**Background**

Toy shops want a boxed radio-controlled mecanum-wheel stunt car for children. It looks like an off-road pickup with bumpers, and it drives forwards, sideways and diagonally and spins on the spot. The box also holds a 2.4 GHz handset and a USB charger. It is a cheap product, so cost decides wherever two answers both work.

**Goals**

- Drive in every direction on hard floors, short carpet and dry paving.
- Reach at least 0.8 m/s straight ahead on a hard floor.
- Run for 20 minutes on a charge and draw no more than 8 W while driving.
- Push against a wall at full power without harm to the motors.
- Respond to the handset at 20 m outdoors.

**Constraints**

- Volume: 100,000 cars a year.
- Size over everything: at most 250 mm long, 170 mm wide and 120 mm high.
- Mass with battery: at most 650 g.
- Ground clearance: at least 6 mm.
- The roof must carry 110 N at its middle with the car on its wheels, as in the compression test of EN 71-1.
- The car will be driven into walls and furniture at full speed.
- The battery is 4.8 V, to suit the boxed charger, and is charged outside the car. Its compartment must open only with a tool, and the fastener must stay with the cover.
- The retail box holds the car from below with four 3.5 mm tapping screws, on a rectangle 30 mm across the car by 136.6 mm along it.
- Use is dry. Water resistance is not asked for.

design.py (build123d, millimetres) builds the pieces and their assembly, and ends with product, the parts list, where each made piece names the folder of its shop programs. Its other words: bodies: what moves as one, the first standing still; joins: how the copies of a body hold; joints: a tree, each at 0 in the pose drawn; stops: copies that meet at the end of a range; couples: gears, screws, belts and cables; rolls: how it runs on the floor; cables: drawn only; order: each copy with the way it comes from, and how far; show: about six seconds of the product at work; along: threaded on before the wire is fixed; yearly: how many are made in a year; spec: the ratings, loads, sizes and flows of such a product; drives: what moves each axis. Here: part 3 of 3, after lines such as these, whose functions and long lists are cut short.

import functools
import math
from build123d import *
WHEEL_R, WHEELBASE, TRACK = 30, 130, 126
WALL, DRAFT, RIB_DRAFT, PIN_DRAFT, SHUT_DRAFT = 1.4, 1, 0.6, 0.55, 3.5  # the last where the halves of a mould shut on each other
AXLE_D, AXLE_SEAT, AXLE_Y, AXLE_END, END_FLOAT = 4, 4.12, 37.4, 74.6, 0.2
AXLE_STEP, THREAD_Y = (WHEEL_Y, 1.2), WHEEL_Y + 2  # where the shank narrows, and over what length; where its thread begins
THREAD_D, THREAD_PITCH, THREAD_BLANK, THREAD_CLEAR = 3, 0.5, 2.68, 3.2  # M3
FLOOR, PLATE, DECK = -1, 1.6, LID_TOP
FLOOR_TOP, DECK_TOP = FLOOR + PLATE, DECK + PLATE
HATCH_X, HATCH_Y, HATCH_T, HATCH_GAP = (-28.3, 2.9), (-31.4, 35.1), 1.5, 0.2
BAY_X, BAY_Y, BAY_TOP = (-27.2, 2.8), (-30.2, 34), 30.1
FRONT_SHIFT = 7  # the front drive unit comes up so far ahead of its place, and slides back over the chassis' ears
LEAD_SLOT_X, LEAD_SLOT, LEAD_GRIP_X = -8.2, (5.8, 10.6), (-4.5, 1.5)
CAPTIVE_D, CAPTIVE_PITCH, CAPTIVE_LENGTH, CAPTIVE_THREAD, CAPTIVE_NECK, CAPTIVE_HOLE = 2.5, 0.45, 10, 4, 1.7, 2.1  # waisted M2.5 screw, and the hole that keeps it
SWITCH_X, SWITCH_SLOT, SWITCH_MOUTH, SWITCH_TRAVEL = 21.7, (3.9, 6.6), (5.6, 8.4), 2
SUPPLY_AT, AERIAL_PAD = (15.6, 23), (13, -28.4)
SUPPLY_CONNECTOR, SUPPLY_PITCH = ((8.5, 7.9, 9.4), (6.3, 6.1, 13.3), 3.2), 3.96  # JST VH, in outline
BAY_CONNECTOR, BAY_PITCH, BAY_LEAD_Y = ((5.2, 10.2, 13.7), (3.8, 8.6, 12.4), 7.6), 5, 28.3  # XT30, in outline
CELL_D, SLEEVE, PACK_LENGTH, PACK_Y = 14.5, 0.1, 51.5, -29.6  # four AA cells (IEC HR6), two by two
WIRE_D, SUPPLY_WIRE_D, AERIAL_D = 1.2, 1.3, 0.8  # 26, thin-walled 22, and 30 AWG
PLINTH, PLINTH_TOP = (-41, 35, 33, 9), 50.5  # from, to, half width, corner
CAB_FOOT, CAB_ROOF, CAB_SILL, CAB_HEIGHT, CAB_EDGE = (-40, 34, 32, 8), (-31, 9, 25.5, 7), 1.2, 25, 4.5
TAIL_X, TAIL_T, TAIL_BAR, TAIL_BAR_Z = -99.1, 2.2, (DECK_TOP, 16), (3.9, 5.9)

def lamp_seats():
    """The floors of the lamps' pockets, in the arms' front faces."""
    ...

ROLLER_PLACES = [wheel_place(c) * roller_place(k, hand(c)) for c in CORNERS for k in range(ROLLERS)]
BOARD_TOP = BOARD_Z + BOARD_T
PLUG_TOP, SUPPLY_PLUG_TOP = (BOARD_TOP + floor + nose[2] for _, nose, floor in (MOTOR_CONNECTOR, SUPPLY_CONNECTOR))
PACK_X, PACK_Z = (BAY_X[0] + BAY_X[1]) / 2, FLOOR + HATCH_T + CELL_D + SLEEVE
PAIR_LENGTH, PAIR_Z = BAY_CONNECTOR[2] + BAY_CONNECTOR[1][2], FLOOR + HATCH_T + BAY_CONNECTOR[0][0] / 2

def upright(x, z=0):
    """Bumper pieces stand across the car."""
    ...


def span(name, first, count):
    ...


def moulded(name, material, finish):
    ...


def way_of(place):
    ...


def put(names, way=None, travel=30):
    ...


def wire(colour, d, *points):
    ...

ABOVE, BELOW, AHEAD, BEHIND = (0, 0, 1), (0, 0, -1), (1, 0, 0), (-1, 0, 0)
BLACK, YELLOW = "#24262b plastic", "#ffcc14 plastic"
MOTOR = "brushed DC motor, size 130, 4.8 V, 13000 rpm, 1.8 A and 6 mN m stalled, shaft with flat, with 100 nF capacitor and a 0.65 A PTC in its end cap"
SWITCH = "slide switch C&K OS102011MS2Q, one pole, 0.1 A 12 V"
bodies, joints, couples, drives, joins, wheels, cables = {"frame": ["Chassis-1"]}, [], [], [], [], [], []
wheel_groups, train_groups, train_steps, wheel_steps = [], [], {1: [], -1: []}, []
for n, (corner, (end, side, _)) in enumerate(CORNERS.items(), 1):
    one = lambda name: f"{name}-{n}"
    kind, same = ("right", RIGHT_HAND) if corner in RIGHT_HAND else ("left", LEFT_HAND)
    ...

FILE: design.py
# Supply rails
#   4.8 V: battery pack (700 mAh, with its own PTC), battery plug and bay socket (15 A), supply lead (7 A), J1 (10 A), 3 A resettable fuse F1 against shorts,
#          MOSFET Q1 (6.7 A; switch SW1 works its gate with 0.05 mA), four bridges. 1.6 A running; 4.7 A when all four motors stall
#          (5.4 A from a full pack), which pulls the rail down to 3.6 V behind a source of 0.25 ohm, and to 3 V with the pack run down to 4 V
#   3.3 V: diode D1, reservoir C2 and regulator U1 (200 mA; 30 mA drawn), controller U2 (works from 1.8 V) and radio U3 (from 2.2 V) with its wire aerial; 2.7 V at the least
# Motors, 0.4 A running, each on a bridge of two AO3401A (4 A) and two AO3400A (5.7 A), which two small MOSFETs interlock, by a red and a black wire and a 2 A plug
#   front left: Q2 to Q7, J2;  front right: Q8 to Q13, J3;  rear right: Q14 to Q19, J4;  rear left: Q20 to Q25, J5
#   A stalled motor draws 1.45 A cold (1.7 A from a full pack) and 1.2 A hot. Its PTC carries the running current up to 60 C, and trips at 1.3 A when cold, sooner as the motor warms it.
# The switch cuts both rails. There are no holding brakes or encoders.
# The controller's program, which must also brake a motor before it reverses it and stop the bridges when the radio falls silent, is not part of this design
for pole, colour in ((1, "red"), (-1, "black")):
    (px, py), bend, end = SUPPLY_AT, 4, PACK_Y + PACK_LENGTH
    pin_y, y, to = BAY_LEAD_Y + pole * BAY_PITCH / 2, BAY_LEAD_Y + pole * SUPPLY_WIRE_D / 2, py + pole * SUPPLY_PITCH / 2
    rear, front, roof = PACK_X - PAIR_LENGTH / 2, PACK_X + PAIR_LENGTH / 2, BAY_TOP + WALL + 0.8
    cables.append(wire(colour, SUPPLY_WIRE_D, ((front, pin_y, PAIR_Z), AHEAD), ((front + bend, pin_y, PAIR_Z + bend), ABOVE), ((front + bend, y, 22), ABOVE), ((front, y, 22 + bend), BEHIND),
                       ((front - bend, y, 22), BELOW), ((front - bend, y, 17), BELOW), ((front - bend, end, 17 + end - y), (0, -1, 0))))
    # 80 mm of the supply lead lie folded in the bay, so that socket and plug come out 45 mm and are parted in the open
    fold = [((rear + k * bend, y, z), way) for k, z, way in ((-1, 23, ABOVE), (0, 23 + bend, AHEAD), (1, 23, BELOW), (1, 13, BELOW), (2, 13 - bend, AHEAD), (3, 13, ABOVE), (3, roof - bend, ABOVE), (4, roof, AHEAD))]
    cables.append(wire(colour, SUPPLY_WIRE_D, ((rear, pin_y, PAIR_Z), BEHIND), ((rear - bend, pin_y, PAIR_Z + bend), ABOVE), *fold, ((LEAD_GRIP_X[1] + 0.5, y, roof), AHEAD),
                       ((px - bend, to, roof), AHEAD), ((px, to, SUPPLY_PLUG_TOP), BELOW)))
x, y = AERIAL_PAD  # a quarter-wave wire for 2.4 GHz, free at its end
cables.append(wire("white", AERIAL_D, ((x, y, BOARD_TOP), ABOVE), ((x, y, 17), ABOVE), ((x + 5, y, 22), AHEAD), ((x + 22, y, 22), AHEAD)))

bodies["switch"] = ["Switch slider-1", "Switch lever-1"]
joints.append({"name": "power", "type": "slide", "on": "frame", "moves": "switch", "at": [SWITCH_X, 0, WHEEL_R + FLOOR_TOP], "axis": [0, -1, 0], "range": [0, SWITCH_TRAVEL], "holds_by": ["Power switch-1", "Switch lever-1"]})
joins += [[name, "Tail frame-1", "glue"] for name in span("Tail lamp", 1, 2)]  # solvent cement, ABS on ABS
joins += [[name, "Board-1", "solder"] for name in ("Power switch-1", "Supply socket-1", *span("Board socket", 1, 4))]
joins += [[f"Board plug-{n}", f"Board socket-{n}", "press"] for n in range(1, 5)] + [["Supply plug-1", "Supply socket-1", "press"]]
joins += [["Battery plug-1", "Bay socket-1", "press"], ["Bay socket-1", "Battery hatch-1", "rests"], ["Battery hatch-1", "Chassis-1", "snap"], ["Hatch insert-1", "Chassis-1", "press"]]

drive_units = [{"group": f"{name} drive", "steps": [
    put(f"{name.capitalize()} housing-1"), put(span("Packing pad", 2 * k - 1, 2), BELOW, 12), put(span("Pad screw", 2 * k - 1, 2), ABOVE), *train_steps[end],
    put(f"Housing lid-{k}", ABOVE), put(span("Lid screw", 4 * k - 3, 4), ABOVE)]} for k, end, name in ((1, 1, "front"), (2, -1, "rear"))]

order = [
    *wheel_groups, *train_groups, *drive_units,
    {"group": "board", "steps": [put("Board-1"), put(["Supply socket-1", *span("Board socket", 1, 4)], ABOVE), put(["Power switch-1", "Switch lever-1"], BELOW)]},
    {"group": "tail", "steps": [put("Tail frame-1"), put(span("Tail lamp", 1, 2), way_of(upright(TAIL_X) * lamp_seats()[0]), 20), put("Rear bumper-1", BEHIND), put(span("Lattice screw", 1, 4), AHEAD, 12)]},
    {"group": "body", "steps": [put("Body-1"), put("Glazing-1", ABOVE), put("Cab-1", ABOVE), put(span("Cab screw", 1, 2), BELOW, 50)]},
    {"group": "battery lead", "steps": [put("Bay socket-1"), put("Battery plug-1", AHEAD, 12)]},  # mated outside the bay
    put("Chassis-1"), put("Hatch insert-1", BELOW, 20),
    {"put": ["@front drive"], "path": [[FRONT_SHIFT, 0, 0], [0, 0, -60]]}, put("@rear drive", BELOW, 60),  # their plugs go up through the deck first
    put(span("Shelf screw", 1, 6) + span("Tongue screw", 1, 2), ABOVE, 45), put(span("Ear screw", 1, 2), BELOW),
    put("Switch slider-1", ABOVE, 45), put("@board", ABOVE, 45), put(span("Board screw", 1, 2), ABOVE), put(["Supply plug-1", *span("Board plug", 1, 4)], ABOVE),
    put("Chassis cover-1", ABOVE), put(span("Cover screw", 1, 4), ABOVE),
    put("Skid plate-1", BELOW, 40), put("Front bumper-1", ABOVE), put(span("Bumper screw", 1, 2), ABOVE), put("@tail", BEHIND), put(span("Tail screw", 1, 4), ABOVE, 45),
    put("@body", ABOVE, 50), put(span("Body screw", 1, 4), BELOW, 65),
    *wheel_steps,
    put("Battery pack-1", BELOW, 55), put("@battery lead", BELOW),
    {"put": ["Battery hatch-1"], "turn": {"at": [HATCH_X[0], 0, WHEEL_R + FLOOR], "axis": [0, 1, 0], "angle": 32}, "path": [[1.2, 0, -0.7], [0, 0, -30]]},
    put("Hatch screw-1", BELOW),
]


product = {
    "name": "Radio-controlled mecanum stunt car",
    "yearly": 100000,
    "pieces": {
        **{k: v for name in ("Chassis", "Chassis cover", "Battery hatch", "Front housing", "Rear housing", "Housing lid", "Packing pad", "Centre cap", "Skid plate", "Tail frame")
           for k, v in moulded(name, "ABS", BLACK).items()},
        **{k: v for name in ("Outer flange right", "Inner flange right", "Outer flange left", "Inner flange left", "Body", "Cab") for k, v in moulded(name, "ABS", YELLOW).items()},
        **moulded("Front bumper", "PA6", "black plastic"), **moulded("Rear bumper", "PA6", "black plastic"),
        **moulded("Roller core", "PP", "black plastic"), **moulded("Roller tyre", "TPE", "black rubber"),
        **moulded("Switch slider", "ABS", "#e0352b plastic"), **moulded("Tail lamp", "ABS", "#e8641e plastic"), **moulded("Glazing", "PS", "#14181e plastic"),
        **moulded("Motor pinion", "acetal (POM)", "white plastic"), **moulded("Second gear", "acetal (POM)", "white plastic"),
        **moulded("First gear", "PA6", "#e8e0c8 plastic"), **moulded("Output gear", "PA6", "#e8e0c8 plastic"), **moulded("Hexagon hub", "PA6", "black plastic"),
        **{name: {"folder": name.lower().replace(" ", "_"), "material": "cold-heading steel C10C", "finish": "nickel"} for name in ("Roller pin", "First pin", "Second pin")},
        "Stub axle": {"folder": "stub_axle", "material": "bolt steel 23MnB4", "finish": "nickel",
                      "threads": [{"male": True, "d": THREAD_D, "pitch": THREAD_PITCH, "from": [0, 0, THREAD_Y - AXLE_Y], "to": [0, 0, AXLE_END - AXLE_Y]}]},
        "Board": {"folder": "board", "material": "FR4", "finish": "green plastic"},
        "Motor": {"bought": MOTOR, "material": "steel", "finish": "zinc steel", "grams": 16.2},
        "Motor rotor": {"bought": MOTOR, "material": "steel", "finish": "steel", "grams": 0.8},
        "Power switch": {"bought": SWITCH, "material": "steel", "finish": "nickel", "grams": 0.5},
        "Switch lever": {"bought": SWITCH, "material": "PA6", "finish": "black plastic", "grams": 0.1},
        "Board socket": {"bought": "connector JST PH, 2 poles, 2 A, upright header", "material": "PA6", "finish": "white plastic", "grams": 0.15},
        "Board plug": {"bought": "connector JST PH, 2 poles, 2 A, crimped plug", "material": "PA6", "finish": "white plastic", "grams": 0.15},
        "Supply socket": {"bought": "connector JST VH, 2 poles, 10 A, upright header", "material": "PA6", "finish": "white plastic", "grams": 0.6},
        "Supply plug": {"bought": "connector JST VH, 2 poles, 10 A, crimped plug", "material": "PA6", "finish": "white plastic", "grams": 0.8},
        "Bay socket": {"bought": "connector XT30, 2 poles, 15 A, shrouded half on a lead", "material": "PA6", "finish": YELLOW, "grams": 0.7},
        "Battery plug": {"bought": "connector XT30, 2 poles, 15 A, plug on the pack's lead", "material": "PA6", "finish": YELLOW, "grams": 0.9},
        "Battery pack": {"bought": "NiMH battery pack 4.8 V 700 mAh, two by two, sleeved, with PTC and leads", "material": "steel", "finish": "#2e9e4f plastic", "grams": 72},
        **{f"{name} screw": {"bought": "TAPPING 2.3x6", "finish": "blackened steel"} for name in ("Lid", "Ear", "Pad")},
        **{f"{name} screw": {"bought": "TAPPING 2.3x8"} for name in ("Flange", "Shelf", "Tongue", "Board", "Cover", "Cab")},
        "Body screw": {"bought": "TAPPING 2.6x8"},
        "Wheel nut": {"bought": "ISO10511 M3"},
        "Hatch screw": {"bought": "captive pan-head screw M2.5x10 with a waisted shank", "material": "steel", "finish": "nickel", "grams": 0.4,
                        "threads": [{"male": True, "d": CAPTIVE_D, "pitch": CAPTIVE_PITCH, "from": [0, 0, CAPTIVE_THREAD - CAPTIVE_LENGTH], "to": [0, 0, -CAPTIVE_LENGTH]}]},
        "Hatch insert": {"bought": "INSERT M2.5x4"},
        "Lattice screw": {"bought": "TAPPING 2x6"},
        "Tail screw": {"bought": "TAPPING 2.3x10"},
        "Bumper screw": {"bought": "TAPPING 2.3x12"},
    },
    "bodies": bodies,
    "joins": joins,
    "joints": joints,
    "stops": [{"joint": "power", "at": at, "between": ["Switch lever-1", "Power switch-1"]} for at in (0, SWITCH_TRAVEL)],
    "couples": couples,
    "drives": drives,
    "rolls": {"along": [1, 0, 0], "wheels": wheels},
    "cables": cables,
    "order": order,
    "show": [
        {"move": {"power": SWITCH_TRAVEL}, "seconds": 0.5},
        {"move": {"roll": 280}, "seconds": 2},
        {"move": {"roll": 0}, "seconds": 2},
        {"move": {f"roller {k}": 360 for k in range(1, len(ROLLER_PLACES) + 1)}, "seconds": 1.5},
    ],
    "spec": {"grams": 560, "volts": 4.8, "watts": 8, "run_hours": 0.33, "size": [220, 155, None],
             "loads": [{"on": "Cab-1", "newtons": 110, "way": [0, 0, -1], "at": [sum(CAB_ROOF[:2]) / 2, 0, WHEEL_R + PLINTH_TOP + CAB_HEIGHT]}]},  # on the middle of the roof, as in the compression test of EN 71-1
}
